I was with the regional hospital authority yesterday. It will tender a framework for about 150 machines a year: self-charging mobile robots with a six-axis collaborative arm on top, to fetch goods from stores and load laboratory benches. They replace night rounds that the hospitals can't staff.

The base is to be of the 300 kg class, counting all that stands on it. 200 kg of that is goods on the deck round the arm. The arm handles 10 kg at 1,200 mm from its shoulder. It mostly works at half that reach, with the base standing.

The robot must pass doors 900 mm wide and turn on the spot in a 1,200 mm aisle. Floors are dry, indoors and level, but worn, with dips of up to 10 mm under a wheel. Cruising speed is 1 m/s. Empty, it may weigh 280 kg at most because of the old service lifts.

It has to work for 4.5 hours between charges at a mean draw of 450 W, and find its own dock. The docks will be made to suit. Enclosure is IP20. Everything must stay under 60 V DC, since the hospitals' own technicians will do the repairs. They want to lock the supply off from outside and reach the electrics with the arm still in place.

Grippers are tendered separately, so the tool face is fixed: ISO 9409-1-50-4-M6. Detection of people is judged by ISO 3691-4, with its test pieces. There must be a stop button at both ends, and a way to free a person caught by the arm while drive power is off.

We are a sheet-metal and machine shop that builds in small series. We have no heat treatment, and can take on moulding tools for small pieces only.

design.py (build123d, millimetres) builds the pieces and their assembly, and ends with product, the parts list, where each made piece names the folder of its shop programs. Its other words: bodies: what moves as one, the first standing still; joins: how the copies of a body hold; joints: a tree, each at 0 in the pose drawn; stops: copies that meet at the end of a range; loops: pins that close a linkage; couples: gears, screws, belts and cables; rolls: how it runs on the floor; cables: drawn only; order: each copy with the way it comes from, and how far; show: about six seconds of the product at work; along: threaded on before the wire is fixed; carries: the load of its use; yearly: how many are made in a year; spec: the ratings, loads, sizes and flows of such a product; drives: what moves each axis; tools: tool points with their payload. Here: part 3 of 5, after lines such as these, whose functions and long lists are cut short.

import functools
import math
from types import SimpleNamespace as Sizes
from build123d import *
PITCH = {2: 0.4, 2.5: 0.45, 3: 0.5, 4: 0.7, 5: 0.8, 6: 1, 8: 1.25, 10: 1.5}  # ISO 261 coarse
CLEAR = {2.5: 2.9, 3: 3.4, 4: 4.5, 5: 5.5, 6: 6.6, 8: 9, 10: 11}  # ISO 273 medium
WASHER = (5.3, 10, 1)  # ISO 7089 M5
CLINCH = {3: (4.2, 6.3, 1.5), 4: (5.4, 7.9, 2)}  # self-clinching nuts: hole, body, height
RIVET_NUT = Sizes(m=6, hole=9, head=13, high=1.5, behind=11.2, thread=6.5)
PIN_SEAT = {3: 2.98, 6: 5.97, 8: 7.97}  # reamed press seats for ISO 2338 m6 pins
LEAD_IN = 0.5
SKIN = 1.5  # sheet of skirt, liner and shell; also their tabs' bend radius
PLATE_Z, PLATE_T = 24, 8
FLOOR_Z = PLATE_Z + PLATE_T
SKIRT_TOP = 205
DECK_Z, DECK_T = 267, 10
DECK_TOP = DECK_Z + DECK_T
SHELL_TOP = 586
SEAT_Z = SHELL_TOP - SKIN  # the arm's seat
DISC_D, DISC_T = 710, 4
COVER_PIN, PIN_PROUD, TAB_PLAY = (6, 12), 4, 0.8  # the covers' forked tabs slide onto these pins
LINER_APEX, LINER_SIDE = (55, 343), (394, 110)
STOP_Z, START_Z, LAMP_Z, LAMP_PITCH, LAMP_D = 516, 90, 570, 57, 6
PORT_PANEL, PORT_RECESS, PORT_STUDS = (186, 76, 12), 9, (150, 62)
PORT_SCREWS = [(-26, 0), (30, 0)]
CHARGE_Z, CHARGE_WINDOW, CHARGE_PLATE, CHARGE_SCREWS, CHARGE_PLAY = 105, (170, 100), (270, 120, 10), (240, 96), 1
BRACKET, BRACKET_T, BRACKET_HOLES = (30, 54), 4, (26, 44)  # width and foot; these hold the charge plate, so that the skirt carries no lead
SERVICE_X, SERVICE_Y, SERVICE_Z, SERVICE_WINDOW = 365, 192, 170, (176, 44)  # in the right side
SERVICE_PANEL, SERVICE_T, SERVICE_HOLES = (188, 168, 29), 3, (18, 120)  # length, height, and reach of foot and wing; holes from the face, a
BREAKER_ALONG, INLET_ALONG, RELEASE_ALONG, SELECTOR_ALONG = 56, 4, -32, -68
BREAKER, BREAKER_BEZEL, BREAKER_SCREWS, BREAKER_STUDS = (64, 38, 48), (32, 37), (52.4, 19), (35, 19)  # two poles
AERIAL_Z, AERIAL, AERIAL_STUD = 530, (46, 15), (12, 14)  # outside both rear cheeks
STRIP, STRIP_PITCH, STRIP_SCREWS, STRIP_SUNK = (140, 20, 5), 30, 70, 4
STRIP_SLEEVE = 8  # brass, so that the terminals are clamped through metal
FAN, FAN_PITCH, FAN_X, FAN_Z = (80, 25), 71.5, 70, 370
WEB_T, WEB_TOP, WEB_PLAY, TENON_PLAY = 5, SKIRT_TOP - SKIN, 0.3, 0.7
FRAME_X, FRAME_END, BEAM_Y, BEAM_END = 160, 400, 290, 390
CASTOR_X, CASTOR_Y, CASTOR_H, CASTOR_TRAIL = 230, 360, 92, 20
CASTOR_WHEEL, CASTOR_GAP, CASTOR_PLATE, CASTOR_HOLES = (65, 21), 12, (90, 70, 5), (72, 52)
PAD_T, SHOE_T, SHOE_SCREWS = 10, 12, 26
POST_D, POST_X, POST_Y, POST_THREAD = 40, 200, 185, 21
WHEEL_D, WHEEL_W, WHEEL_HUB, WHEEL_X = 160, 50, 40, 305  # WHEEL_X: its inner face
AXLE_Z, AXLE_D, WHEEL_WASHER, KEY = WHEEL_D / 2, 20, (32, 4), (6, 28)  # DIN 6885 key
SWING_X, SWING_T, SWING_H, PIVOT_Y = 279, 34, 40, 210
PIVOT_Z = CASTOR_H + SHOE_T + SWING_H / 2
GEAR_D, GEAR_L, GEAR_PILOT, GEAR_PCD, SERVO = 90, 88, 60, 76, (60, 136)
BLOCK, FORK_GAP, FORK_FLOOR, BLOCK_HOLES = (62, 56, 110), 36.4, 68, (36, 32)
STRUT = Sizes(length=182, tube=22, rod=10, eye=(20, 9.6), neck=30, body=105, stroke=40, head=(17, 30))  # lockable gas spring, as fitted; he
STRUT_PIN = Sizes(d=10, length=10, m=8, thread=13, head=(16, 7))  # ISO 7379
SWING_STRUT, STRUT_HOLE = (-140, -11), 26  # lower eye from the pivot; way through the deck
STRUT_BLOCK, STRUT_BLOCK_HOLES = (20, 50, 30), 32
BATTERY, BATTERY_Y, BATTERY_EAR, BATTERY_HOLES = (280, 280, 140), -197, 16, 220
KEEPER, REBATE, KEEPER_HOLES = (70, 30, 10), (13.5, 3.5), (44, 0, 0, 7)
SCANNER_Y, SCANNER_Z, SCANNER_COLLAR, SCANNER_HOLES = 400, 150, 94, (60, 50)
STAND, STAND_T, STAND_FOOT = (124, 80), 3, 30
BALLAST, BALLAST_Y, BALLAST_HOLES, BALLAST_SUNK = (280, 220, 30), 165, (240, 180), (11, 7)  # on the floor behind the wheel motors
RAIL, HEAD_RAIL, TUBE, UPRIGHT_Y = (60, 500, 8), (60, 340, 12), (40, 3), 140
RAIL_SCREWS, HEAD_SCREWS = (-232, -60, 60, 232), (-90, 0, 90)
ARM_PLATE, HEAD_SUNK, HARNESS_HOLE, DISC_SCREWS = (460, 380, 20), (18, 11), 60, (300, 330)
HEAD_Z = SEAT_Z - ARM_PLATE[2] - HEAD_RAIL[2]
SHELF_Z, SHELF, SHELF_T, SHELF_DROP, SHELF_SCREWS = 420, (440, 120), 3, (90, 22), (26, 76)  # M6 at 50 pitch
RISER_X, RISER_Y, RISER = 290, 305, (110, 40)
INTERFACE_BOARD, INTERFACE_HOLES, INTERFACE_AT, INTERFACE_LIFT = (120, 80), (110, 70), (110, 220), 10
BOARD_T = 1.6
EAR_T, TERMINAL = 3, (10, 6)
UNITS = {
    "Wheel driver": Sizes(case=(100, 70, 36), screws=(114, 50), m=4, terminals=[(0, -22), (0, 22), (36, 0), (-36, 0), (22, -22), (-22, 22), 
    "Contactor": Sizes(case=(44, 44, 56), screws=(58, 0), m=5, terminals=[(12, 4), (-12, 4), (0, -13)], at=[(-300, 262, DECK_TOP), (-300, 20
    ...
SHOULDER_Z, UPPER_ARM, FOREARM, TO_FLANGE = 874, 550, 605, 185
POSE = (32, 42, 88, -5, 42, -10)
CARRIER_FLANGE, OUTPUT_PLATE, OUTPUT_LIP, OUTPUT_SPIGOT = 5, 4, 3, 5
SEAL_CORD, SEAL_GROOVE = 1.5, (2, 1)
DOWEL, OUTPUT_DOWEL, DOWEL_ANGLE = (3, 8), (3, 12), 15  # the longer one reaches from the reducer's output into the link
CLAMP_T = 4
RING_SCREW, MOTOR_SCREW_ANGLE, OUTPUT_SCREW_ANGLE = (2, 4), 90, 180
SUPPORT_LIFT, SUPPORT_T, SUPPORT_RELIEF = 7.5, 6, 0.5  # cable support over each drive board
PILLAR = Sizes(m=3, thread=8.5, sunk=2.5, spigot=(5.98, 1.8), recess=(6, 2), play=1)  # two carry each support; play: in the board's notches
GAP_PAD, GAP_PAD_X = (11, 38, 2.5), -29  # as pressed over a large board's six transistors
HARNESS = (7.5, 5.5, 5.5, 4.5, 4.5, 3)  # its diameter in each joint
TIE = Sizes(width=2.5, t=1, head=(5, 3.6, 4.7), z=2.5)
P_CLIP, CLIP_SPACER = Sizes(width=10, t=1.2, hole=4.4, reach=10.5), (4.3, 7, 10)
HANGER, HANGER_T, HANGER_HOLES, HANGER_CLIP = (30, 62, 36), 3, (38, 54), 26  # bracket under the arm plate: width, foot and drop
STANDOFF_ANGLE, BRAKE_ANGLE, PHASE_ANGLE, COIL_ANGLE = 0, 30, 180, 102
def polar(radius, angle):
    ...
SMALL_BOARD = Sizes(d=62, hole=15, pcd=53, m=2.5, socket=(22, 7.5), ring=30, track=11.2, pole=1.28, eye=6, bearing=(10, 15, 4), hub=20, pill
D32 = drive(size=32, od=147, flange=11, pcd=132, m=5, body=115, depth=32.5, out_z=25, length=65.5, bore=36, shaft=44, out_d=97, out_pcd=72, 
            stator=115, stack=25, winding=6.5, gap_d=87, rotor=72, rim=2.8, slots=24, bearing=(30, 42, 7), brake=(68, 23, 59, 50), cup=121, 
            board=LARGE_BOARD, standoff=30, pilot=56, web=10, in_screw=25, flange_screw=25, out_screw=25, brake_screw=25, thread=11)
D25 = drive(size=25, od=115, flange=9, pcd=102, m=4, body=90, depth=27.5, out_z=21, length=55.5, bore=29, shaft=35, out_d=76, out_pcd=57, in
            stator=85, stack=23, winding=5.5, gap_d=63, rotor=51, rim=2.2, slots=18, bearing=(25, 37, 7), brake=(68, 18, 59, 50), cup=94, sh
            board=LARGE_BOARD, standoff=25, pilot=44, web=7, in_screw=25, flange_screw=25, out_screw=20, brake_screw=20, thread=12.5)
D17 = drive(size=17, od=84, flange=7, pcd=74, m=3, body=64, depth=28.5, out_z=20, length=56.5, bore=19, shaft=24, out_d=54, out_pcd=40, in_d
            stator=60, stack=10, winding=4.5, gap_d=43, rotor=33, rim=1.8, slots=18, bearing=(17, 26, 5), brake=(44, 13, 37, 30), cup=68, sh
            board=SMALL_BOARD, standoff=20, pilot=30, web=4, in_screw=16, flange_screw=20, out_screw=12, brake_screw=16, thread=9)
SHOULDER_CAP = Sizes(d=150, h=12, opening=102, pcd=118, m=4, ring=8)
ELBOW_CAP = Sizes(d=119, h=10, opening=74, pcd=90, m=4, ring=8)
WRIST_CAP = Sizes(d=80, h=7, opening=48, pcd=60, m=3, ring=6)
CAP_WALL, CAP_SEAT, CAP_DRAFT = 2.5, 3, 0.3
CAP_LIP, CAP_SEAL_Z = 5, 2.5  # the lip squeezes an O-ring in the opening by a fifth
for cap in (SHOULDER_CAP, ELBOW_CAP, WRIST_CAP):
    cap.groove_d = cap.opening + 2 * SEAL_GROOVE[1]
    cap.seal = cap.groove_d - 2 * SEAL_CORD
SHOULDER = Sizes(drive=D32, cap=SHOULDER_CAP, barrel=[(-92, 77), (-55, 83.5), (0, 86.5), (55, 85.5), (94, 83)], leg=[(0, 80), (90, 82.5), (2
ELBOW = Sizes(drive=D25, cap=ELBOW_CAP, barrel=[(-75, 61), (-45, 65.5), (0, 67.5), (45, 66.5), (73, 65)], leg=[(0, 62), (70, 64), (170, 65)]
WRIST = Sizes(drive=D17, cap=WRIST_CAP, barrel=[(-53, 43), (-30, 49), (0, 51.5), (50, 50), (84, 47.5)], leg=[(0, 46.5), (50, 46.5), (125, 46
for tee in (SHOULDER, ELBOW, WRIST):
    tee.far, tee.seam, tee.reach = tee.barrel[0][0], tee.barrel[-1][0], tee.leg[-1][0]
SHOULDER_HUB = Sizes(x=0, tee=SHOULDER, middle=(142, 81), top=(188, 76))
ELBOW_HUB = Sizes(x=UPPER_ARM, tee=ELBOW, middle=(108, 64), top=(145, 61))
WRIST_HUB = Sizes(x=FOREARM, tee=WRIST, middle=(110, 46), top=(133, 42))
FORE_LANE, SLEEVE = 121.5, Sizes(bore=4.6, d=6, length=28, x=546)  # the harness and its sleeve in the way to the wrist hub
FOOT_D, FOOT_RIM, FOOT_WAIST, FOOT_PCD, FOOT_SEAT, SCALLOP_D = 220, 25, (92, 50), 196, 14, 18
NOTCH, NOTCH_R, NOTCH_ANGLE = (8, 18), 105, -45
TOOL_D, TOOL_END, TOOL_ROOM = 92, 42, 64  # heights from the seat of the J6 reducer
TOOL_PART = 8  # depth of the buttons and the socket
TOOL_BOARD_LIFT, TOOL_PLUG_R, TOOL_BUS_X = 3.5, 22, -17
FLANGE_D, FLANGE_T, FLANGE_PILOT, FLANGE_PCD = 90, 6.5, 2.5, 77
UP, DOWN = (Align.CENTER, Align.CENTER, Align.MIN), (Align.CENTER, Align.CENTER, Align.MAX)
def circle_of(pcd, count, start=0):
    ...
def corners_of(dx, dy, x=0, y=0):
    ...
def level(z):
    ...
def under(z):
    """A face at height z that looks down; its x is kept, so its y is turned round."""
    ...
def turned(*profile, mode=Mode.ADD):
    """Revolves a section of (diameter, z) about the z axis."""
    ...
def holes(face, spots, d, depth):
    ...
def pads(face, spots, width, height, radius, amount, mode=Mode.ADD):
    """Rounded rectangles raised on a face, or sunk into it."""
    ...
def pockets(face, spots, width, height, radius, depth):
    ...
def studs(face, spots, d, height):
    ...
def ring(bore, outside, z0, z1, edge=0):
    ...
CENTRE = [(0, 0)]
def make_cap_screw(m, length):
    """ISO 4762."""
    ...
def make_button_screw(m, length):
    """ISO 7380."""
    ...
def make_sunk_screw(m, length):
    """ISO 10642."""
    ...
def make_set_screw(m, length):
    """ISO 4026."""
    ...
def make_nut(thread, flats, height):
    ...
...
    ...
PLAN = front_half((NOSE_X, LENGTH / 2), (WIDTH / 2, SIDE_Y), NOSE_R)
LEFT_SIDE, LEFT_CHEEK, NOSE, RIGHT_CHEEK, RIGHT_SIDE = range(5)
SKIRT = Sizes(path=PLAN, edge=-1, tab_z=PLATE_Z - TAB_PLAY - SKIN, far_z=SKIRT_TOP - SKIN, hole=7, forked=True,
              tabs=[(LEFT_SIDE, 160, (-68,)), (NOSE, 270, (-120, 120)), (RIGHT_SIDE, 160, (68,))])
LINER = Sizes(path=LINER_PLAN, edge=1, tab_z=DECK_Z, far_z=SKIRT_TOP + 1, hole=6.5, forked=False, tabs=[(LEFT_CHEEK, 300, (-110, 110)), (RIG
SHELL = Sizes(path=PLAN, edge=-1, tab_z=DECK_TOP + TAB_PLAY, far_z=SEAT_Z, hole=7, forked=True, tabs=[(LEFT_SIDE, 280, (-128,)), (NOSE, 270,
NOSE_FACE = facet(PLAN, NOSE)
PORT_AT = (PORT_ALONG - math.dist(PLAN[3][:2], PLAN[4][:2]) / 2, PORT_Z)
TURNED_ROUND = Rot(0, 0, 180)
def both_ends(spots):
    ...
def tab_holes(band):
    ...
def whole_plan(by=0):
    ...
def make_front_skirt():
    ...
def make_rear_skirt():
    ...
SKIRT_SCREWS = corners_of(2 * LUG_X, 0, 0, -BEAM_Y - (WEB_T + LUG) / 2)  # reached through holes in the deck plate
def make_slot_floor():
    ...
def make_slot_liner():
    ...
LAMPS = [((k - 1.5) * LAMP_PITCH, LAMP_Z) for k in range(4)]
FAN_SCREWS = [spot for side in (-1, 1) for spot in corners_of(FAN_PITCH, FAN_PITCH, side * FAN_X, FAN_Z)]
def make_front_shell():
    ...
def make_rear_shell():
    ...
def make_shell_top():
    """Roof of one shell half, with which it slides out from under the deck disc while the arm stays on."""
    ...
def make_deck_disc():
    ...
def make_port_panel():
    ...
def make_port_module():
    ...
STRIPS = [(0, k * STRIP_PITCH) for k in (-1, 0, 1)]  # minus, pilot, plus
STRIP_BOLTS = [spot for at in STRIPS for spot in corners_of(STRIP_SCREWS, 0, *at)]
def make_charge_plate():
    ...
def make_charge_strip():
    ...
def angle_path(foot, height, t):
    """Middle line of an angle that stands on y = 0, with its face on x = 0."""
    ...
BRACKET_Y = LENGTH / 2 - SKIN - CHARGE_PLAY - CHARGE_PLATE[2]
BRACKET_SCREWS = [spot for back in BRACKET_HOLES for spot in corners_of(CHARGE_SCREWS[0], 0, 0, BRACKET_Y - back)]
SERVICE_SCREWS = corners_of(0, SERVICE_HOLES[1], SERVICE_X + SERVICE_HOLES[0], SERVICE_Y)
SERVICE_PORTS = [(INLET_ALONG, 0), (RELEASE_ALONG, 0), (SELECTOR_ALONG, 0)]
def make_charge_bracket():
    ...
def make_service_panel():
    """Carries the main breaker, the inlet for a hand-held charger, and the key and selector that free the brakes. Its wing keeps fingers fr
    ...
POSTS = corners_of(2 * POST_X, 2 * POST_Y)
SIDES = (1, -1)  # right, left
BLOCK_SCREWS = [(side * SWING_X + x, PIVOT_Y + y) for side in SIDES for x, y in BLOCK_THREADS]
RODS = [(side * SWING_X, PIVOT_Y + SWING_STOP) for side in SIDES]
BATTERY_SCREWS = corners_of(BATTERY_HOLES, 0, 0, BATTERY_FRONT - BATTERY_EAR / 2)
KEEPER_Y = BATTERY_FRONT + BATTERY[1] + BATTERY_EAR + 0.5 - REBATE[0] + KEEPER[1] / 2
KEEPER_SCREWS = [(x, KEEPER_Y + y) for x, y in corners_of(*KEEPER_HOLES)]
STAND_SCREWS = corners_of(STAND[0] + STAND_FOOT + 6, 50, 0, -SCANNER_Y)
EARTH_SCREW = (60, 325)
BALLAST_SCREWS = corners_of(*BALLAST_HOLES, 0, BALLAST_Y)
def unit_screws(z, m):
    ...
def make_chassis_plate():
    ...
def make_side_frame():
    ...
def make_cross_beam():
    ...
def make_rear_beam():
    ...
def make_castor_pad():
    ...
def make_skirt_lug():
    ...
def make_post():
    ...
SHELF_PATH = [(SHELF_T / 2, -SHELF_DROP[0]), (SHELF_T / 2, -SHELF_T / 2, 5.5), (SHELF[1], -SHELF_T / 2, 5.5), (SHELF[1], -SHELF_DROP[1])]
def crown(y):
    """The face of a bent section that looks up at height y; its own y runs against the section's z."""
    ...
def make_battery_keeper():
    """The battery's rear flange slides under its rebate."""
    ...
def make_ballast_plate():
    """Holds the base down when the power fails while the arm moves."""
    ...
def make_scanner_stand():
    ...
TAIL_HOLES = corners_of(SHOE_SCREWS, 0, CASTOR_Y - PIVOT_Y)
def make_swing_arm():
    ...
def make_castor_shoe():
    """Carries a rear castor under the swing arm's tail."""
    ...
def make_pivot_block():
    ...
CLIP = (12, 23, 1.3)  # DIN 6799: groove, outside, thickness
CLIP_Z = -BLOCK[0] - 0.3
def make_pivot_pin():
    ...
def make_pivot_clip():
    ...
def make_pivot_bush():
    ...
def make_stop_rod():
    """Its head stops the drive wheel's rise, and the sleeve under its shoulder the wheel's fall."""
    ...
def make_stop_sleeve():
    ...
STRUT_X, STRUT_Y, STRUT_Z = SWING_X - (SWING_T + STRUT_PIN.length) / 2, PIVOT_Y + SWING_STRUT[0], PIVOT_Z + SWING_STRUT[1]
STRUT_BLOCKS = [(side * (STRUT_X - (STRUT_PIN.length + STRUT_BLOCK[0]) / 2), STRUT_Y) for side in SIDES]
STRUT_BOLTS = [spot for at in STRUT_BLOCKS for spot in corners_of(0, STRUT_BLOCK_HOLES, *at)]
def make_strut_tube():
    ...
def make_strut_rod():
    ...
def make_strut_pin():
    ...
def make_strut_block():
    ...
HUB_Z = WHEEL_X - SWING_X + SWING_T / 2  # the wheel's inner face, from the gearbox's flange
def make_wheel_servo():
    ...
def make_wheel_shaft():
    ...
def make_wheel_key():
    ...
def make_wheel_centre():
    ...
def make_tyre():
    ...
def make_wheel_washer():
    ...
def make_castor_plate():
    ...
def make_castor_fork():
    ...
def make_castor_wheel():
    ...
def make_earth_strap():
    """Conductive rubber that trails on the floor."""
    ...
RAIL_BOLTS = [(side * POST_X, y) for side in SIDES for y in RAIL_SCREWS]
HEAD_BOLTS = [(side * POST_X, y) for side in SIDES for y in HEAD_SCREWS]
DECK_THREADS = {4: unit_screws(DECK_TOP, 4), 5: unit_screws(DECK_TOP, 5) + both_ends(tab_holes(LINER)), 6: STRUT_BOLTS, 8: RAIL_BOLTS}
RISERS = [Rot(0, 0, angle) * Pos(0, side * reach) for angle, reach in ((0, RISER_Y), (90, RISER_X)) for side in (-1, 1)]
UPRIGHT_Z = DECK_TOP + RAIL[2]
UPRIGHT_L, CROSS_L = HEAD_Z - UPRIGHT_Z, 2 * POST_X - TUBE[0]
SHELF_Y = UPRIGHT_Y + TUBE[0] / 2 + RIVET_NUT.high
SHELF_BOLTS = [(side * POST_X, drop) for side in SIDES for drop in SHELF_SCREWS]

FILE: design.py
INTERFACE_SCREWS = corners_of(*INTERFACE_HOLES) + corners_of(0, INTERFACE_BOARD[1] / 2)
INTERFACE_POSTS = [(INTERFACE_AT[0] + x, INTERFACE_AT[1] + y) for x, y in INTERFACE_SCREWS]
# Both shelves have the holes of both, as seen on the rear one
SHELF_THREADS = {4: [(x, y) if y > 0 else (-x, -y) for x, y in unit_screws(SHELF_Z, 4)], 3: INTERFACE_POSTS}


def make_deck_plate():
    """Roof of the scanner slot, and load deck of the bare base."""
    top = level(DECK_T)
    with BuildPart() as deck:
        extrude(whole_plan(), DECK_T, dir=(0, 0, 1))
        for at in RISERS:  # looms and cooling air
            pockets(Plane(top.location * at), CENTRE, *RISER, 12, DECK_T)
        holes(top, corners_of(2 * STRUT_X, 0, 0, STRUT_Y), STRUT_HOLE, DECK_T)
        holes(top, POSTS + both_ends(SKIRT_SCREWS), CLEAR[10], DECK_T)
        holes(top, both_ends(tab_holes(SHELL)), PIN_SEAT[COVER_PIN[0]], DECK_T)
        for m, spots in DECK_THREADS.items():
            holes(top, spots, m, DECK_T)
    return deck.part


def make_riser_grommet():
    length, width = RISER
    with BuildPart() as grommet:
        pads(level(0), CENTRE, length + 8, width + 8, 16, 2)
        pads(level(0), CENTRE, length + 0.4, width + 0.4, 12.2, -DECK_T)
        pockets(level(2), CENTRE, length - 4, width - 4, 10, DECK_T + 2)
    return grommet.part


def make_foot_rail():
    with BuildPart() as rail:
        pads(level(0), CENTRE, *RAIL[:2], 6, RAIL[2])
        holes(level(RAIL[2]), corners_of(0, 2 * POST_Y), 12, RAIL[2])
        holes(level(RAIL[2]), [(0, y) for y in RAIL_SCREWS], 10, RAIL[2])
    return rail.part


def make_head_rail():
    with BuildPart() as rail:
        pads(level(0), CENTRE, *HEAD_RAIL[:2], 6, HEAD_RAIL[2])
        holes(level(HEAD_RAIL[2]), [(0, y) for y in HEAD_SCREWS], 10, HEAD_RAIL[2])
        holes(level(HEAD_RAIL[2]), corners_of(0, 2 * UPRIGHT_Y), 12, HEAD_RAIL[2])  # vents
    return rail.part


def square_tube(length):
    side, wall = TUBE
    pads(level(0), CENTRE, side, side, wall + 1, length)
    pockets(level(length), CENTRE, side - 2 * wall, side - 2 * wall, 1, length)


def make_upright():
    with BuildPart() as upright:
        square_tube(UPRIGHT_L)
        holes(crown(TUBE[0] / 2), [(0, UPRIGHT_Z + drop - SHELF_Z) for drop in SHELF_SCREWS], RIVET_NUT.hole, TUBE[1])
    return upright.part


def make_cross_tube():
    with BuildPart() as tube:
        square_tube(CROSS_L)
        holes(crown(TUBE[0] / 2), [(0, -CROSS_L / 2)], 5, TUBE[1])  # vent
    return tube.part


HANGER_PATH = angle_path(*HANGER[1:], HANGER_T)
HANGER_X = -clip_height(HARNESS[0])
HANGER_SCREWS = [(HANGER_X - back, 0) for back in HANGER_HOLES]
HANGER_SEAT = Plane((0, HANGER_CLIP, P_CLIP.reach), x_dir=(0, 1, 0), z_dir=(1, 0, 0))


def make_harness_bracket():
    """Holds the harness on the axis of J1."""
    with BuildPart() as bracket:
        extrude(strip(HANGER_PATH, HANGER_T), HANGER[0] / 2, both=True)
        holes(crown(HANGER_T), [(-back, 0) for back in HANGER_HOLES], CLEAR[4], HANGER_T)
        holes(HANGER_SEAT, CENTRE, 4, HANGER_T)
    return bracket.part


def make_arm_plate():
    width, depth, thick = ARM_PLATE
    with BuildPart() as plate:
        pads(level(0), CENTRE, width, depth, 20, -thick)
        holes(level(0), CENTRE, HARNESS_HOLE, thick)
        holes(level(0), HEAD_BOLTS, CLEAR[10], thick)
        holes(level(0), HEAD_BOLTS, *HEAD_SUNK)
        holes(level(0), FOOT_BOLTS, 8, thick)
        holes(level(0), FOOT_DOWELS, PIN_SEAT[NOTCH[0]], thick)
        holes(level(0), corners_of(*DISC_SCREWS), 4, 12)
        holes(level(0), corners_of(*DISC_SCREWS), 4 - PITCH[4], thick)
        holes(under(-thick), HANGER_SCREWS, 4, 12)
        holes(under(-thick), HANGER_SCREWS, 4 - PITCH[4], thick)
    return plate.part


def make_shelf():
    with BuildPart() as shelf:
        extrude(strip(SHELF_PATH, SHELF_T), SHELF[0] / 2, both=True)
        holes(Plane.YZ.offset(SHELF_T), [(-drop, x) for x, drop in SHELF_BOLTS], 7, SHELF_T)
        for m, spots in SHELF_THREADS.items():
            holes(crown(0), [(y - SHELF_Y, -x) for x, y in spots], CLINCH[m][0], SHELF_T)
    return shelf.part


# ---------------------------------------------------------------- electrics
INTERFACE_PLUGS = {name: (x, y) for y, names in ((30, ("Fan 1", "Fan 2", "Supply", "Computer", "Precharge", "Safety")), (-30, ("Sounder", "Lamp 1", "Lamp 2", "Lamp 3", "Lamp 4", "Router")))
                   for name, x in zip(names, range(-40, 41, 16))}


def make_interface_board():
    with BuildPart() as pcb:
        Box(*INTERFACE_BOARD, BOARD_T, align=UP)
        holes(level(BOARD_T), INTERFACE_SCREWS, 3.2, BOARD_T)
    return pcb.part


def make_unit(name):
    """A bought case on a flange, with its plugs and terminals on top."""
    u = UNITS[name]
    length, width, height = u.case
    with BuildPart() as unit:
        pads(level(0), CENTRE, u.screws[0] + 2 * u.m + 4, width - 4, 3, EAR_T)
        pads(level(0), CENTRE, length, width, 20 if name == "Contactor" else 5, height)
        holes(level(EAR_T), corners_of(*u.screws), CLEAR[u.m], EAR_T)
        studs(level(height), u.terminals, *TERMINAL)
        if name in ("Computer", "Converter"):
            pockets(level(height), [(x, -10) for x in range(-40, 41, 10)], 5, width - 40, 1, 8)  # fins
        if name == "Sounder":
            holes(under(0), CENTRE, 38, 8)  # mouth, toward the floor
    return unit.part


# All plugs are in the battery's front, in plain sight once the front skirt is off: x, z and diameter
BATTERY_PLUGS = {"plus": (126, 140, 16), "minus": (92, 140, 16), "wake": (30, START_Z, 10), "data": (-92, 140, 10)}


def make_battery():
    length, width, height = BATTERY
    with BuildPart() as pack:
        pads(level(0), CENTRE, length, width, 5, height)
        pads(level(0), CENTRE, length - 20, width + 2 * BATTERY_EAR, 5, EAR_T)
        holes(level(EAR_T), [(x, y - BATTERY_Y) for x, y in BATTERY_SCREWS], 6.5, EAR_T)
        for x, z, d in BATTERY_PLUGS.values():
            studs(Plane.XZ.offset(width / 2), [(x, z - FLOOR_Z)], d, TERMINAL[1])
    return pack.part


SCANNER_PLUG, SCANNER_PLUGS = (58, 36), {"safety": 12, "data": -12}


def make_scanner():
    collar, top = SKIRT_TOP - SCANNER_Z - 3, DECK_Z - SCANNER_Z - 3
    with BuildPart() as scanner:
        pads(level(0), [(0, 5)], 80, 90, 8, collar)
        turned((0, collar), (SCANNER_COLLAR, collar), (SCANNER_COLLAR, collar + 8), (70, collar + 10), (73, top - 6), (84, top - 6), (84, top), (0, top))
        with Locations((0, 0, collar)):
            Box(SCANNER_COLLAR - 1, SCANNER_Y - LINER_APEX[1] - 3, 7, align=(Align.CENTER, Align.MIN, Align.MIN))
        studs(crown(0), [(x, -SCANNER_PLUG[1]) for x in SCANNER_PLUGS.values()], 14, SCANNER_PLUG[0])
        holes(under(0), corners_of(*SCANNER_HOLES), 5, 9)
    return scanner.part


STOP_DEPTH, START_DEPTH, LAMP_DEPTH, INLET_DEPTH = 47, 32, 16, 30


def make_stop_body():
    with BuildPart() as body:
        turned((0, -STOP_DEPTH), (20, -STOP_DEPTH), (20, -13), (22, -13), (22, 0), (29.5, 0), (28, 11), (16, 11), (16, 0), (0, 0))
    return body.part


def make_stop_head():
    with BuildPart() as head:
        turned((0, 5), (16, 5), (16, 17), (32, 19), (32, 32, 6), (0, 34))
    return head.part


def make_panel_part(thread, depth, head, height):
    """A push button, lamp or socket with a round head, for one hole."""
    with BuildPart() as part:
        turned((0, -depth), (thread - 1, -depth), (thread, 0.5 - depth), (thread, 0), (head, 0), (head, height - 1), (head - 2, height), (0.62 * head, height), (0.62 * head, height - 0.6), (0, height - 0.6))
    return part.part


def make_start_button():
    with BuildPart() as button:
        add(make_panel_part(25, START_DEPTH, 30, 3))
        add(ring(21, 24, 2.4, 3), mode=Mode.SUBTRACT)  # lit ring inside the rim
    return button.part


def make_release_key():
    with BuildPart() as switch:
        add(make_panel_part(22, STOP_DEPTH, 29.5, 6))
        pockets(level(6), CENTRE, 2, 9, 0.5, 8)  # keyway
    return switch.part


def make_joint_selector():
    with BuildPart() as switch:
        add(make_panel_part(22, STOP_DEPTH, 29.5, 6))
        pads(level(5), CENTRE, 6, 17, 2, 13)  # knob
    return switch.part


def make_main_breaker():
    with BuildPart() as breaker:
        pads(level(0), CENTRE, *BREAKER[:2], 1, -BREAKER[2])
        pads(level(0), CENTRE, *BREAKER_BEZEL, 1.5, SERVICE_T + 4)
        pockets(level(SERVICE_T + 4), CENTRE, BREAKER_BEZEL[0] - 4, BREAKER_BEZEL[1] - 4, 1, 3)  # the rocker lies inside its guard
        holes(level(0), corners_of(*BREAKER_SCREWS), 3, 7)
        studs(under(-BREAKER[2]), corners_of(*BREAKER_STUDS), *TERMINAL)
    return breaker.part


def make_aerial():
    (d, height), (stud, length) = AERIAL, AERIAL_STUD
    with BuildPart() as aerial:
        turned((0, -length), (stud - 1, -length), (stud, LEAD_IN - length), (stud, 0), (d, 0), (d - 4, height, 6), (0, height))
    return aerial.part


def make_foot_socket():
    """Pendant socket, with its bridging plug."""
    with BuildPart() as socket:
        turned((0, -12), (20, -12), (20, 0), (27, 0), (27, 6), (33, 6), (33, 28), (30, 30), (15, 30), (15, 35), (21, 35), (21, 52), (19, 53), (0, 53))
    return socket.part


def make_fan():
    side, thick = FAN
    with BuildPart() as fan:
        pads(level(0), CENTRE, side, side, 4, thick)
        add(ring(35, side - 3.6, 0, thick), mode=Mode.SUBTRACT)
        with PolarLocations(side / 3, 4, 45):
            Box(side / 3, 4, 3, align=UP)
        with Locations((0, 0, 14)):
            with PolarLocations(25, 7):
                Box(22, 1.2, 19, rotation=(40, 0, 0))
        holes(level(thick), corners_of(FAN_PITCH, FAN_PITCH), 4, thick)
    return fan.part


# ---------------------------------------------------------------- places
AT_FOOT = Pos(0, 0, SEAT_Z)
AT_TURN = Pos(0, 0, SHOULDER_Z) * Rot(0, 0, 180 + POSE[0])
AT_SHOULDER = AT_TURN * Rot(0, 90, 0)
AT_UPPER = AT_TURN * Rot(0, POSE[1] - 90, 0)
AT_ELBOW = AT_UPPER * Pos(UPPER_ARM, 0, 0) * Rot(0, POSE[2], 0)
AT_FORE = AT_ELBOW * Rot(POSE[3], 0, 0)
AT_WRIST = AT_FORE * Pos(FOREARM, 0, 0) * Rot(0, POSE[4], 0)
AT_TOOL = AT_WRIST * leg_seat(WRIST).location * Rot(0, 0, -90 - POSE[5])

DRIVES = [D32, D32, D25, D25, D17, D17]
# Each cartridge has a frame in the housing that holds it, and one in the link that it turns
HELD = [AT_SHOULDER * leg_seat(SHOULDER).location, AT_SHOULDER * barrel_seat(SHOULDER).location, AT_ELBOW * barrel_seat(ELBOW).location,
        AT_ELBOW * leg_seat(ELBOW).location, AT_WRIST * barrel_seat(WRIST).location, AT_WRIST * leg_seat(WRIST).location]
DRIVEN = [AT_FOOT * FOOT_OUTPUT.location, AT_UPPER * barrel_seat(SHOULDER).location, AT_UPPER * barrel_seat(ELBOW, UPPER_ARM).location,
          AT_FORE * leg_seat(ELBOW).location, AT_FORE * barrel_seat(WRIST, FOREARM).location, AT_TOOL]

AT_CAPS = [AT_SHOULDER * far_face(SHOULDER).location, AT_UPPER * hub_face(SHOULDER_HUB).location, AT_ELBOW * far_face(ELBOW).location,
           AT_UPPER * hub_face(ELBOW_HUB).location, AT_WRIST * far_face(WRIST).location, AT_FORE * hub_face(WRIST_HUB).location]
FLIP, HERE = Rot(180, 0, 0), [Location()]
ENDS = [Location(), TURNED_ROUND]  # front, rear
ACROSS = Plane.YZ.location  # a piece's x along the body, its y up
AT_NOSE, AT_TAIL = (end * NOSE_FACE.location for end in ENDS)
AT_PORT = facet(PLAN, RIGHT_CHEEK).location * Pos(*PORT_AT, -SKIN)
AT_CHARGE = AT_TAIL * Pos(0, CHARGE_Z, -SKIN - CHARGE_PLAY)
AT_SERVICE = Pos(SERVICE_X, SERVICE_Y, SERVICE_Z) * ACROSS
AT_BREAKER = AT_SERVICE * Pos(BREAKER_ALONG, 0, -SERVICE_T)
AT_AERIALS = [TURNED_ROUND * facet(PLAN, cheek).location * Pos(0, AERIAL_Z) for cheek in (LEFT_CHEEK, RIGHT_CHEEK)]
AT_STOPS = [at * Pos(0, STOP_Z) for at in (AT_NOSE, AT_TAIL)]
AT_START = AT_NOSE * Pos(0, START_Z)
AT_FANS = [AT_TAIL * Pos(side * FAN_X, FAN_Z, -SKIN) * FLIP for side in (-1, 1)]
AT_PIVOTS = [Pos(side * SWING_X, PIVOT_Y, PIVOT_Z) * ACROSS for side in SIDES]
AT_SERVOS = [end * Pos(SWING_X - SWING_T / 2, 0, AXLE_Z) * ACROSS for end in ENDS]
AT_STRUTS = [Pos(side * STRUT_X, STRUT_Y, STRUT_Z) for side in SIDES]
AT_HANGER = Pos(HANGER_X, 0, SEAT_Z - ARM_PLATE[2]) * Rot(-90, 0, 0)
AT_SCANNERS = [end * Pos(0, -SCANNER_Y, SCANNER_Z) for end in ENDS]
AT_SHELVES = [end * Pos(0, SHELF_Y, SHELF_Z) * Rot(-90, 0, 0) for end in ENDS]
CASTORS = [(side * CASTOR_X, y) for y in (-CASTOR_Y, CASTOR_Y) for side in SIDES]


def held(g):
    return [at for at, size in zip(HELD, DRIVES) if size is g]


def driven(g):
    return [at for at, size in zip(DRIVEN, DRIVES) if size is g]


def placed(piece, frames, spots=CENTRE, z=0, turn=Location()):
    return [frame * Pos(x, y, z) * turn * piece for frame in frames for x, y in spots]


def strut_pin_places(z, facing):
    return [at * Pos(0, 0, z) * Rot(0, 90 * side * facing, 0) * Pos(0, 0, -STRUT_PIN.length / 2) for at, side in zip(AT_STRUTS, SIDES)]


def clip_seat(g):
    """On a clamp ring; the clip's loop points at the joint's axis."""
    r = g.out_pcd / 2
    return Pos(*polar(r, DOWEL_ANGLE), CLAMP_T + CLIP_SPACER[2]) * Rot(0, 0, DOWEL_ANGLE - math.degrees(math.asin(P_CLIP.reach / r)))


AT_CLAMPS = [at * Pos(0, 0, g.floor_z + g.web) * Rot(0, 0, heading) for at, g, heading in zip(DRIVEN, DRIVES, (0, 180, 0, 180))]
AT_CLIPS = [AT_HANGER * HANGER_SEAT.location, *[AT_CLAMPS[j] * clip_seat(DRIVES[j]) for j in (1, 2, 3)]]
AT_TIES = [at * Pos(0, 0, g.support_z) * FLIP * Pos(0, g.board.eye / 2, SUPPORT_T + TIE.z) for at, g in zip(HELD, DRIVES)]
AT_EYES = [at * Pos(0, -sleeved(d) / 2) for at, d in zip(AT_TIES, HARNESS)]


def socket_spots(g):
    return corners_of(0, 2 * g.board.socket[1], g.board.socket[0])


def reader_places(g):
    """On each board: the output ring's reader, then the motor ring's."""
    return [at * side for at in held(g) for side in (Pos(g.board.track, 0, g.board_z - BOARD_T) * FLIP, Pos(0, g.board.track, g.board_z))]


if __name__ == "__main__":
    assembly = Compound(children=[
        Pos(0, 0, PLATE_Z) * make_chassis_plate(),  # Chassis plate-1
        *placed(make_side_frame(), HERE, corners_of(2 * FRAME_X, 0, -WEB_T / 2), FLOOR_Z, ACROSS),  # Side frame
        Pos(0, WEB_T / 2 - BEAM_Y, FLOOR_Z) * Rot(90, 0, 0) * make_cross_beam(),  # Cross beam-1
        Pos(0, WEB_T / 2 + BEAM_Y, FLOOR_Z) * Rot(90, 0, 0) * make_rear_beam(),  # Rear beam-1
        *[Pos(x, y, CASTOR_H + PAD_T / 2) * turn * make_castor_pad() for (x, y), turn in zip(CASTORS, (Location(), Rot(0, 180, 0)))],  # Castor pad
        *[Pos(x, y, CASTOR_H) * turn * make_castor_shoe() for (x, y), turn in zip(CASTORS[2:], ENDS)],  # Castor shoe
        *placed(make_cap_screw(8, 50), [at * crown(SWING_H / 2).location for at in AT_PIVOTS], TAIL_HOLES),  # Shoe screw
        *placed(make_skirt_lug(), ENDS, SKIRT_SCREWS, WEB_TOP),  # Skirt lug
        *placed(make_pin(*COVER_PIN), ENDS, tab_holes(SKIRT), PLATE_Z - PIN_PROUD),  # Skirt pin
        *placed(make_castor_plate(), HERE, CASTORS),  # Castor plate
        *placed(make_castor_fork(), HERE, CASTORS),  # Castor fork
        *placed(make_castor_wheel(), [Pos(*at) for at in CASTORS], [(0, -CASTOR_TRAIL)], CASTOR_WHEEL[0] / 2, ACROSS),  # Castor wheel
        *placed(make_cap_screw(8, 16), [Pos(*at) for at in CASTORS], corners_of(*CASTOR_HOLES), CASTOR_H - CASTOR_PLATE[2], FLIP),  # Castor screw
        *placed(make_pivot_block(), HERE, [(side * SWING_X, PIVOT_Y) for side in SIDES], FLOOR_Z),  # Pivot block
        *placed(make_pivot_pin(), AT_PIVOTS, z=BLOCK[0] / 2),  # Pivot pin
        *placed(make_pivot_clip(), AT_PIVOTS, z=BLOCK[0] / 2 + CLIP_Z - CLIP[2]),  # Pivot clip
        *placed(make_pivot_bush(), [at * turn for at in AT_PIVOTS for turn in (Location(), FLIP)], z=SWING_T / 2),  # Pivot bush
        *placed(make_swing_arm(), AT_PIVOTS),  # Swing arm
        *placed(make_wheel_servo(), AT_SERVOS),  # Wheel servo
        *placed(make_cap_screw(6, 45), AT_SERVOS, circle_of(GEAR_PCD, 4, 45), SWING_T),  # Servo screw
        *placed(make_wheel_shaft(), AT_SERVOS),  # Wheel shaft
        *placed(make_wheel_key(), AT_SERVOS),  # Wheel key
        *placed(make_wheel_centre(), AT_SERVOS, z=HUB_Z),  # Wheel centre
        *placed(make_tyre(), AT_SERVOS, z=HUB_Z),  # Tyre
        *placed(make_wheel_washer(), AT_SERVOS, z=HUB_Z + WHEEL_HUB),  # Wheel washer
        *placed(make_cap_screw(6, 16), AT_SERVOS, z=HUB_Z + WHEEL_HUB + WHEEL_WASHER[1]),  # Wheel screw
        *placed(make_stop_sleeve(), HERE, RODS, FLOOR_Z),  # Stop sleeve
        *placed(make_stop_rod(), HERE, RODS, FLOOR_Z),  # Stop rod
        *placed(make_strut_tube(), AT_STRUTS),  # Strut tube
        *placed(make_strut_rod(), AT_STRUTS),  # Strut rod
        *placed(make_strut_pin(), strut_pin_places(0, -1) + strut_pin_places(STRUT.length, 1)),  # Strut pin
        *placed(make_strut_block(), HERE, STRUT_BLOCKS, DECK_TOP),  # Strut block
        *placed(make_cap_screw(6, 40), HERE, STRUT_BOLTS, DECK_TOP + STRUT_BLOCK[2]),  # Strut block screw
        *placed(make_post(), HERE, POSTS, FLOOR_Z),  # Post
        *placed(make_sunk_screw(10, 25), HERE, BLOCK_SCREWS + RODS + POSTS, PLATE_Z, FLIP),  # Chassis screw
        Pos(*EARTH_SCREW, PLATE_Z) * make_earth_strap(),  # Earth strap-1
        Pos(*EARTH_SCREW, PLATE_Z - 2) * FLIP * make_button_screw(5, 10),  # Earth screw-1
        Pos(0, BALLAST_Y, FLOOR_Z) * make_ballast_plate(),  # Ballast plate-1
        *placed(make_cap_screw(6, 30), HERE, BALLAST_SCREWS, FLOOR_Z + BALLAST[2] - BALLAST_SUNK[1]),  # Ballast screw
        Pos(0, BATTERY_Y, FLOOR_Z) * make_battery(),  # Battery-1
        Pos(0, KEEPER_Y, FLOOR_Z) * make_battery_keeper(),  # Battery keeper-1
        *placed(make_cap_screw(5, 16), HERE, KEEPER_SCREWS, FLOOR_Z + KEEPER[2]),  # Keeper screw
        *placed(make_cap_screw(5, 10), HERE, BATTERY_SCREWS, FLOOR_Z + EAR_T),  # Battery screw
        *placed(make_scanner_stand(), ENDS, [(0, -SCANNER_Y)], FLOOR_Z, Rot(90, 0, 0)),  # Scanner stand
        *placed(make_button_screw(5, 10), ENDS, STAND_SCREWS, FLOOR_Z + STAND_T),  # Stand screw
        *placed(make_scanner(), AT_SCANNERS),  # Scanner
        *placed(make_button_screw(5, 10), AT_SCANNERS, corners_of(*SCANNER_HOLES), -STAND_T, FLIP),  # Scanner screw
        *[Pos(*at) * make_unit("Wheel driver") for at in UNITS["Wheel driver"].at],  # Wheel driver
        *[Pos(*at) * make_unit("Contactor") for at in UNITS["Contactor"].at],  # Contactor
        *[Pos(*at) * make_unit("Main fuse") for at in UNITS["Main fuse"].at],  # Main fuse
        *[Pos(*at) * make_unit("Precharge relay") for at in UNITS["Precharge relay"].at],  # Precharge relay
        *[Pos(*at) * make_unit("Charge relay") for at in UNITS["Charge relay"].at],  # Charge relay
        *[Pos(*at) * make_unit("Charge diode") for at in UNITS["Charge diode"].at],  # Charge diode
        *[Pos(*at) * make_unit("Supply block") for at in UNITS["Supply block"].at],  # Supply block
        *[Pos(*at) * make_unit("Logic block") for at in UNITS["Logic block"].at],  # Logic block
        *[Pos(*at) * make_unit("Bus block") for at in UNITS["Bus block"].at],  # Bus block
        *[Pos(*at) * make_unit("Converter") for at in UNITS["Converter"].at],  # Converter
        *[Pos(*at) * make_unit("Computer") for at in UNITS["Computer"].at],  # Computer
        *[Pos(*at) * make_unit("Inertial unit") for at in UNITS["Inertial unit"].at],  # Inertial unit
        *[Pos(*at) * make_unit("Arm controller") for at in UNITS["Arm controller"].at],  # Arm controller
        *[Pos(*at) * make_unit("Safety controller") for at in UNITS["Safety controller"].at],  # Safety controller
        *[Pos(*at) * make_unit("Router") for at in UNITS["Router"].at],  # Router
        *[Pos(*at) * make_unit("Sounder") for at in UNITS["Sounder"].at],  # Sounder
        *placed(make_cap_screw(4, 10), HERE, unit_screws(FLOOR_Z, 4), FLOOR_Z + EAR_T),  # Floor screw M4
        *placed(make_cap_screw(4, 12), HERE, unit_screws(DECK_TOP, 4), DECK_TOP + EAR_T),  # Deck screw M4
        *placed(make_cap_screw(5, 12), HERE, unit_screws(DECK_TOP, 5), DECK_TOP + EAR_T),  # Deck screw M5
        *placed(make_cap_screw(4, 8), HERE, unit_screws(SHELF_Z, 4), SHELF_Z + EAR_T),  # Shelf unit screw
        Pos(0, 0, DECK_Z) * make_deck_plate(),  # Deck plate-1
        *placed(make_slot_liner(), ENDS),  # Slot liner
        *placed(make_button_screw(5, 10), ENDS, tab_holes(LINER), DECK_Z - SKIN, FLIP),  # Liner screw
        *placed(make_pin(*COVER_PIN), ENDS, tab_holes(SHELL), DECK_TOP + PIN_PROUD, FLIP),  # Shell pin
        *placed(make_riser_grommet(), RISERS, z=DECK_TOP),  # Riser grommet
        *placed(make_foot_rail(), HERE, corners_of(2 * POST_X, 0), DECK_TOP),  # Foot rail
        *placed(make_upright(), ENDS, corners_of(2 * POST_X, 0, 0, UPRIGHT_Y), UPRIGHT_Z),  # Upright
        *placed(make_cross_tube(), ENDS, [(-CROSS_L / 2, UPRIGHT_Y)], HEAD_Z - TUBE[0] / 2, ACROSS),  # Cross tube
        *placed(make_head_rail(), HERE, corners_of(2 * POST_X, 0), HEAD_Z),  # Head rail
        *placed(make_cap_screw(10, 35), HERE, POSTS, UPRIGHT_Z),  # Post screw
        *placed(make_cap_screw(8, 16), HERE, RAIL_BOLTS, UPRIGHT_Z),  # Rail screw
        *placed(make_shelf(), ENDS, [(0, SHELF_Y)], SHELF_Z, ACROSS),  # Shelf
        *placed(make_rivet_nut(), AT_SHELVES, SHELF_BOLTS, -RIVET_NUT.high),  # Rivet nut
        *placed(make_button_screw(6, 16), AT_SHELVES, SHELF_BOLTS, SHELF_T),  # Shelf screw
        *placed(make_clinch_nut(4), HERE, unit_screws(SHELF_Z, 4), SHELF_Z - SHELF_T, FLIP),  # Clinch nut M4
        *placed(make_clinch_nut(3), HERE, INTERFACE_POSTS, SHELF_Z - SHELF_T, FLIP),  # Clinch nut M3
        *placed(make_standoff(3, INTERFACE_LIFT), HERE, INTERFACE_POSTS, SHELF_Z),  # Interface standoff
        Pos(*INTERFACE_AT, SHELF_Z + INTERFACE_LIFT) * make_interface_board(),  # Interface board-1
        *placed(make_cap_screw(3, 6), HERE, INTERFACE_POSTS, SHELF_Z + INTERFACE_LIFT + BOARD_T),  # Interface screw
        AT_FOOT * make_arm_plate(),  # Arm plate-1
        *placed(make_cap_screw(10, 20), HERE, HEAD_BOLTS, SEAT_Z - HEAD_SUNK[1]),  # Arm plate screw
        AT_HANGER * make_harness_bracket(),  # Harness bracket-1
        *placed(make_cap_screw(4, 12), HERE, HANGER_SCREWS, SEAT_Z - ARM_PLATE[2] - HANGER_T, FLIP),  # Harness bracket screw
        AT_CLIPS[0] * make_harness_clip(HARNESS[0]),  # Base clip-1
        AT_CLIPS[0] * Pos(0, 0, 2 * P_CLIP.t) * make_button_screw(4, 8),  # Base clip screw-1
        Location() * make_front_shell(),  # Front shell-1
        TURNED_ROUND * make_rear_shell(),  # Rear shell-1
        *placed(make_shell_top(), ENDS, z=SEAT_Z),  # Shell top
        Pos(0, 0, SHELL_TOP) * make_deck_disc(),  # Deck disc-1
        *placed(make_sunk_screw(4, 12), HERE, corners_of(*DISC_SCREWS), SHELL_TOP + DISC_T),  # Disc screw
        *placed(make_stop_body(), AT_STOPS),  # Stop button
        *placed(make_stop_head(), AT_STOPS),  # Stop head
        *placed(make_nut(22, 27, 6), AT_STOPS, z=-SKIN, turn=FLIP),  # Stop nut
        *placed(make_panel_part(LAMP_D, LAMP_DEPTH, 8, 2), [AT_NOSE], LAMPS),  # Lamp
        *placed(make_nut(LAMP_D, 8, 2), [AT_NOSE], LAMPS, -SKIN, FLIP),  # Lamp nut
        *placed(make_fan(), AT_FANS),  # Fan
        *placed(make_button_screw(4, 10), [AT_TAIL], FAN_SCREWS),  # Fan screw
        *placed(make_aerial(), AT_AERIALS),  # Aerial
        *placed(make_nut(AERIAL_STUD[0], 17, 4), AT_AERIALS, z=-SKIN, turn=FLIP),  # Aerial nut
        Pos(SERVICE_X, SERVICE_Y, FLOOR_Z) * Rot(90, 0, 0) * make_service_panel(),  # Service panel-1
        *placed(make_cap_screw(5, 10), HERE, SERVICE_SCREWS, FLOOR_Z + SERVICE_T),  # Service screw
        AT_BREAKER * make_main_breaker(),  # Main breaker-1
        *placed(make_button_screw(3, 8), [AT_BREAKER], corners_of(*BREAKER_SCREWS), SERVICE_T),  # Breaker screw
        AT_SERVICE * Pos(INLET_ALONG, 0) * make_panel_part(22, INLET_DEPTH, 30, 5),  # Charge inlet-1
        AT_SERVICE * Pos(RELEASE_ALONG, 0) * make_release_key(),  # Release key-1
        AT_SERVICE * Pos(SELECTOR_ALONG, 0) * make_joint_selector(),  # Joint selector-1
        *placed(make_nut(22, 27, 6), [AT_SERVICE], SERVICE_PORTS, -SERVICE_T, FLIP),  # Ring nut
        Location() * make_front_skirt(),  # Front skirt-1
        TURNED_ROUND * make_rear_skirt(),  # Rear skirt-1
        *placed(make_slot_floor(), ENDS, z=WEB_TOP),  # Slot floor
        *placed(make_button_screw(5, 10), ENDS, SKIRT_SCREWS, SKIRT_TOP),  # Skirt screw
        AT_START * make_start_button(),  # Start button-1
        AT_START * Pos(0, 0, -SKIN) * FLIP * make_nut(25, 29, 3),  # Start nut-1
        AT_PORT * make_port_panel(),  # Port panel-1
        AT_PORT * Pos(0, 0, -PORT_PANEL[2]) * make_port_module(),  # Port module-1
        *placed(make_button_screw(3, 8), [AT_PORT], PORT_SCREWS, -PORT_RECESS),  # Port screw
        *placed(make_clinch_stud(4, 20), [AT_PORT], corners_of(*PORT_STUDS), SKIN, FLIP),  # Panel stud
        *placed(make_lock_nut(4), [AT_PORT], corners_of(*PORT_STUDS), -PORT_PANEL[2], FLIP),  # Panel nut
        *placed(make_charge_bracket(), HERE, corners_of(CHARGE_SCREWS[0], 0, 0, BRACKET_Y), FLOOR_Z, ACROSS),  # Charge bracket
        *placed(make_cap_screw(5, 12), HERE, BRACKET_SCREWS, FLOOR_Z + BRACKET_T),  # Bracket screw
        *placed(make_sunk_screw(5, 16), [AT_CHARGE], corners_of(*CHARGE_SCREWS)),  # Charge plate screw
        AT_CHARGE * make_charge_plate(),  # Charge plate-1
        *placed(make_charge_strip(), [AT_CHARGE], STRIPS, -STRIP_SUNK),  # Charge strip
        *placed(make_sunk_screw(5, 20), [AT_CHARGE], STRIP_BOLTS, STRIP[2] - STRIP_SUNK),  # Terminal screw
        *placed(make_spacer(WASHER[0], STRIP_SLEEVE, CHARGE_PLATE[2] - STRIP_SUNK), [AT_CHARGE], STRIP_BOLTS, -CHARGE_PLATE[2]),  # Terminal sleeve
        *placed(make_spacer(*WASHER), [AT_CHARGE], STRIP_BOLTS, -CHARGE_PLATE[2], FLIP),  # Terminal washer
        *placed(make_lock_nut(5), [AT_CHARGE], STRIP_BOLTS, -CHARGE_PLATE[2] - WASHER[2], FLIP),  # Terminal nut
        AT_FOOT * make_foot(),  # Foot-1
        *placed(make_cap_screw(8, 30), HERE, FOOT_BOLTS, SEAT_Z + FOOT_SEAT),  # Foot screw
        *placed(make_pin(NOTCH[0], 30), HERE, FOOT_DOWELS, SEAT_Z - 14),  # Foot dowel
        AT_FOOT * FOOT_SOCKET.location * make_foot_socket(),  # Pendant socket-1
        AT_SHOULDER * make_shoulder_housing(),  # Shoulder housing-1
        AT_UPPER * make_upper_arm(),  # Upper arm-1
        AT_ELBOW * make_elbow_housing(),  # Elbow housing-1
        AT_FORE * make_forearm(),  # Forearm-1
        AT_FORE * make_forearm_cover(),  # Forearm cover-1
        AT_FORE * make_cover_gasket(),  # Cover gasket-1
        AT_FORE * Pos(SLEEVE.x, FORE_LANE) * ACROSS * make_harness_sleeve(),  # Harness sleeve-1
        *placed(make_button_screw(4, 12), [AT_FORE * COVER_FACE.location], COVER_SCREWS),  # Cover screw
        AT_WRIST * make_wrist_housing(),  # Wrist housing-1
        AT_TOOL * make_tool_end(),  # Tool end-1
        *placed(make_spacer(SMALL_BOARD.m + 0.2, 5, TOOL_BOARD_LIFT), [AT_TOOL], TOOL_BOARD_SCREWS, TOOL_FLOOR),  # Tool board spacer
        AT_TOOL * Pos(0, 0, TOOL_FLOOR + TOOL_BOARD_LIFT) * make_tool_board(),  # Tool board-1
        *placed(make_cap_screw(SMALL_BOARD.m, 8), [AT_TOOL], TOOL_BOARD_SCREWS, TOOL_FLOOR + TOOL_BOARD_LIFT + BOARD_T),  # Tool board screw
        AT_TOOL * Pos(0, 0, TOOL_END) * make_tool_flange(),  # Tool flange-1
        *placed(make_cap_screw(4, 8), [AT_TOOL], circle_of(FLANGE_PCD, 8), TOOL_END + FLANGE_T - 4),  # Tool screw
        *placed(make_panel_part(12, TOOL_PART, 15, 3), [AT_TOOL * face.location for face in TOOL_BUTTONS]),  # Guide button
        AT_TOOL * TOOL_SOCKET.location * make_panel_part(12, TOOL_PART, 19, 12),  # Tool socket-1
        *placed(make_cap(SHOULDER_CAP), AT_CAPS[0:2]),  # Shoulder cap
        *placed(make_cap(ELBOW_CAP), AT_CAPS[2:4]),  # Elbow cap
        *placed(make_cap(WRIST_CAP), AT_CAPS[4:6]),  # Wrist cap
        *placed(make_o_ring(SHOULDER_CAP.seal), AT_CAPS[0:2], z=-CAP_SEAL_Z),  # Shoulder cap seal
        *placed(make_o_ring(ELBOW_CAP.seal), AT_CAPS[2:4], z=-CAP_SEAL_Z),  # Elbow cap seal
        *placed(make_o_ring(WRIST_CAP.seal), AT_CAPS[4:6], z=-CAP_SEAL_Z),  # Wrist cap seal
        *placed(make_cap_screw(4, 10), AT_CAPS[0:2], circle_of(SHOULDER_CAP.pcd, 2), CAP_SEAT),  # Cap screw M4
        *placed(make_cap_screw(4, 10), AT_CAPS[2:4], circle_of(ELBOW_CAP.pcd, 2), CAP_SEAT),  # Cap screw M4
        *placed(make_cap_screw(3, 8), AT_CAPS[4:6], circle_of(WRIST_CAP.pcd, 2), CAP_SEAT),  # Cap screw M3
        *placed(make_clamp_ring(D32), AT_CLAMPS[0:2]),  # Clamp ring 32
        *placed(make_clamp_ring(D25), AT_CLAMPS[2:4]),  # Clamp ring 25
        *placed(make_spacer(*CLIP_SPACER), AT_CLIPS[1:], z=-CLIP_SPACER[2]),  # Clip spacer
        *placed(make_harness_clip(HARNESS[1]), AT_CLIPS[1:3]),  # Upper arm clip
        AT_CLIPS[3] * make_harness_clip(HARNESS[3]),  # Forearm clip-1
        *placed(make_button_screw(4, 16), AT_CLIPS[1:], z=2 * P_CLIP.t),  # Clip screw

        DRIVEN[4] * Pos(0, 0, D17.spigot_z) * make_harness_bush(D17, HARNESS[4]),  # Forearm bush-1
        DRIVEN[5] * Pos(0, 0, D17.spigot_z) * make_harness_bush(D17, HARNESS[5]),  # Tool bush-1
        AT_EYES[0] * make_eye_sleeve(HARNESS[0]),  # Base sleeve-1
        *placed(make_eye_sleeve(HARNESS[1]), AT_EYES[1:3]),  # Upper arm sleeve
        *placed(make_eye_sleeve(HARNESS[3]), AT_EYES[3:5]),  # Forearm sleeve
        AT_EYES[5] * make_eye_sleeve(HARNESS[5]),  # Tool sleeve-1
        AT_TIES[0] * make_harness_tie(HARNESS[0]),  # Base tie-1
        *placed(make_harness_tie(HARNESS[1]), AT_TIES[1:3]),  # Upper arm tie
        *placed(make_harness_tie(HARNESS[3]), AT_TIES[3:5]),  # Forearm tie
        AT_TIES[5] * make_harness_tie(HARNESS[5]),  # Tool tie-1
        *placed(make_reducer_housing(D32), held(D32)),  # Reducer housing 32
        *placed(make_reducer_output(D32), driven(D32)),  # Reducer output 32
        *placed(make_wave_generator(D32), held(D32)),  # Wave generator 32
        *placed(make_rotor_shaft(D32), held(D32)),  # Rotor shaft 32
        *placed(make_cap_screw(D32.in_m, D32.in_screw), held(D32), circle_of(D32.in_pcd, 6), D32.drum_z, FLIP),  # Shaft screw 32
        *placed(make_rotor(D32), held(D32)),  # Rotor 32
        *placed(make_stator(D32), held(D32)),  # Stator 32
        *placed(make_motor_carrier(D32), held(D32)),  # Motor carrier 32
        *placed(make_pin(*DOWEL), held(D32), circle_of(D32.pcd, 1, DOWEL_ANGLE), -DOWEL[1] - 0.5),  # Carrier dowel 32
        *placed(make_o_ring(D32.groove_d), held(D32), z=-1 - SEAL_GROOVE[0] / 2),  # Joint seal 32
        *placed(make_glide_ring(D32), held(D32), z=-1 - SEAL_GROOVE[0] / 2),  # Glide ring 32
        *placed(make_bearing_ring(D32.bearing, True), held(D32), z=D32.wall_z),  # Bearing outer 32
        *placed(make_bearing_ring(D32.bearing, False), held(D32), z=D32.wall_z),  # Bearing inner 32
        *placed(make_wave_washer(D32), held(D32)),  # Wave washer 32
        *placed(make_brake_coil(D32), HELD[:1]),  # Base brake coil
        *placed(make_brake_coil(D32), HELD[1:2]),  # Brake coil 32
        *placed(make_brake_disc(D32), HELD[:1]),  # Base brake disc
        *placed(make_brake_disc(D32), HELD[1:2]),  # Brake disc 32
        *placed(make_cap_screw(D32.board.m, D32.brake_screw), held(D32), circle_of(D32.brake[2], 3, BRAKE_ANGLE), D32.brake_z + 3, FLIP),  # Brake screw 32
        *placed(make_motor_encoder(D32), held(D32)),  # Motor encoder 32
        *placed(make_set_screw(*RING_SCREW), held(D32), turn=motor_screw(D32).location),  # Motor ring screw 32
        *placed(make_standoff(D32.board.m, D32.standoff), held(D32), circle_of(D32.board.pcd, 3, STANDOFF_ANGLE), D32.back_z, FLIP),  # Standoff 32
        *placed(make_drive_board(D32.board), held(D32), z=D32.board_z, turn=FLIP),  # Drive board large
        *placed(make_bus_socket(), held(D32), socket_spots(D32), D32.board_z - BOARD_T, FLIP),  # Bus socket
        *placed(make_encoder_reader(), reader_places(D32)),  # Encoder reader large
        *placed(make_cap_screw(D32.board.m, 6), held(D32), circle_of(D32.board.pcd, 3, STANDOFF_ANGLE), D32.board_z - BOARD_T, FLIP),  # Board screw 32
        *placed(make_pillar(D32), held(D32), pillar_spots(D32.board), D32.back_z, FLIP),  # Pillar 32
        *placed(make_cable_support(D32.board), held(D32), z=D32.support_z, turn=FLIP),  # Cable support large
        *placed(make_cap_screw(PILLAR.m, D32.pillar_screw), held(D32), pillar_spots(D32.board), D32.support_z - SUPPORT_T + PILLAR.sunk, FLIP),  # Support screw 32
        *placed(make_bearing_ring(D32.board.bearing, True), held(D32), z=D32.support_z),  # Tube bearing outer large
        *placed(make_bearing_ring(D32.board.bearing, False), held(D32), z=D32.support_z),  # Tube bearing inner large
        *placed(make_gap_pad(), held(D32), [(GAP_PAD_X, 0)], D32.board_z - BOARD_T),  # Gap pad
        *placed(make_output_flange(D32), driven(D32)),  # Output flange 32
        *placed(make_pin(*OUTPUT_DOWEL), driven(D32), circle_of(D32.out_pcd, 1, DOWEL_ANGLE), D32.out_z - OUTPUT_PLATE),  # Output dowel 32
        *placed(make_cable_tube(D32), driven(D32)),  # Cable tube 32
        *placed(make_grommet(D32), driven(D32), z=D32.spigot_z),  # Grommet 32
        *placed(make_output_encoder(D32), held(D32)),  # Output encoder 32
        *placed(make_set_screw(*RING_SCREW), held(D32), turn=output_screw(D32).location),  # Output ring screw 32
        *placed(make_cap_screw(D32.m, D32.flange_screw), held(D32), circle_of(D32.pcd, 12), D32.flange),  # Flange screw 32
        *placed(make_cap_screw(D32.m, D32.out_screw), driven(D32), circle_of(D32.out_pcd, 12), D32.floor_z + D32.web + CLAMP_T),  # Output screw 32
        *placed(make_reducer_housing(D25), held(D25)),  # Reducer housing 25
        *placed(make_reducer_output(D25), driven(D25)),  # Reducer output 25
        *placed(make_wave_generator(D25), held(D25)),  # Wave generator 25
        *placed(make_rotor_shaft(D25), held(D25)),  # Rotor shaft 25
        *placed(make_cap_screw(D25.in_m, D25.in_screw), held(D25), circle_of(D25.in_pcd, 6), D25.drum_z, FLIP),  # Shaft screw 25
        *placed(make_rotor(D25), held(D25)),  # Rotor 25
        *placed(make_stator(D25), held(D25)),  # Stator 25
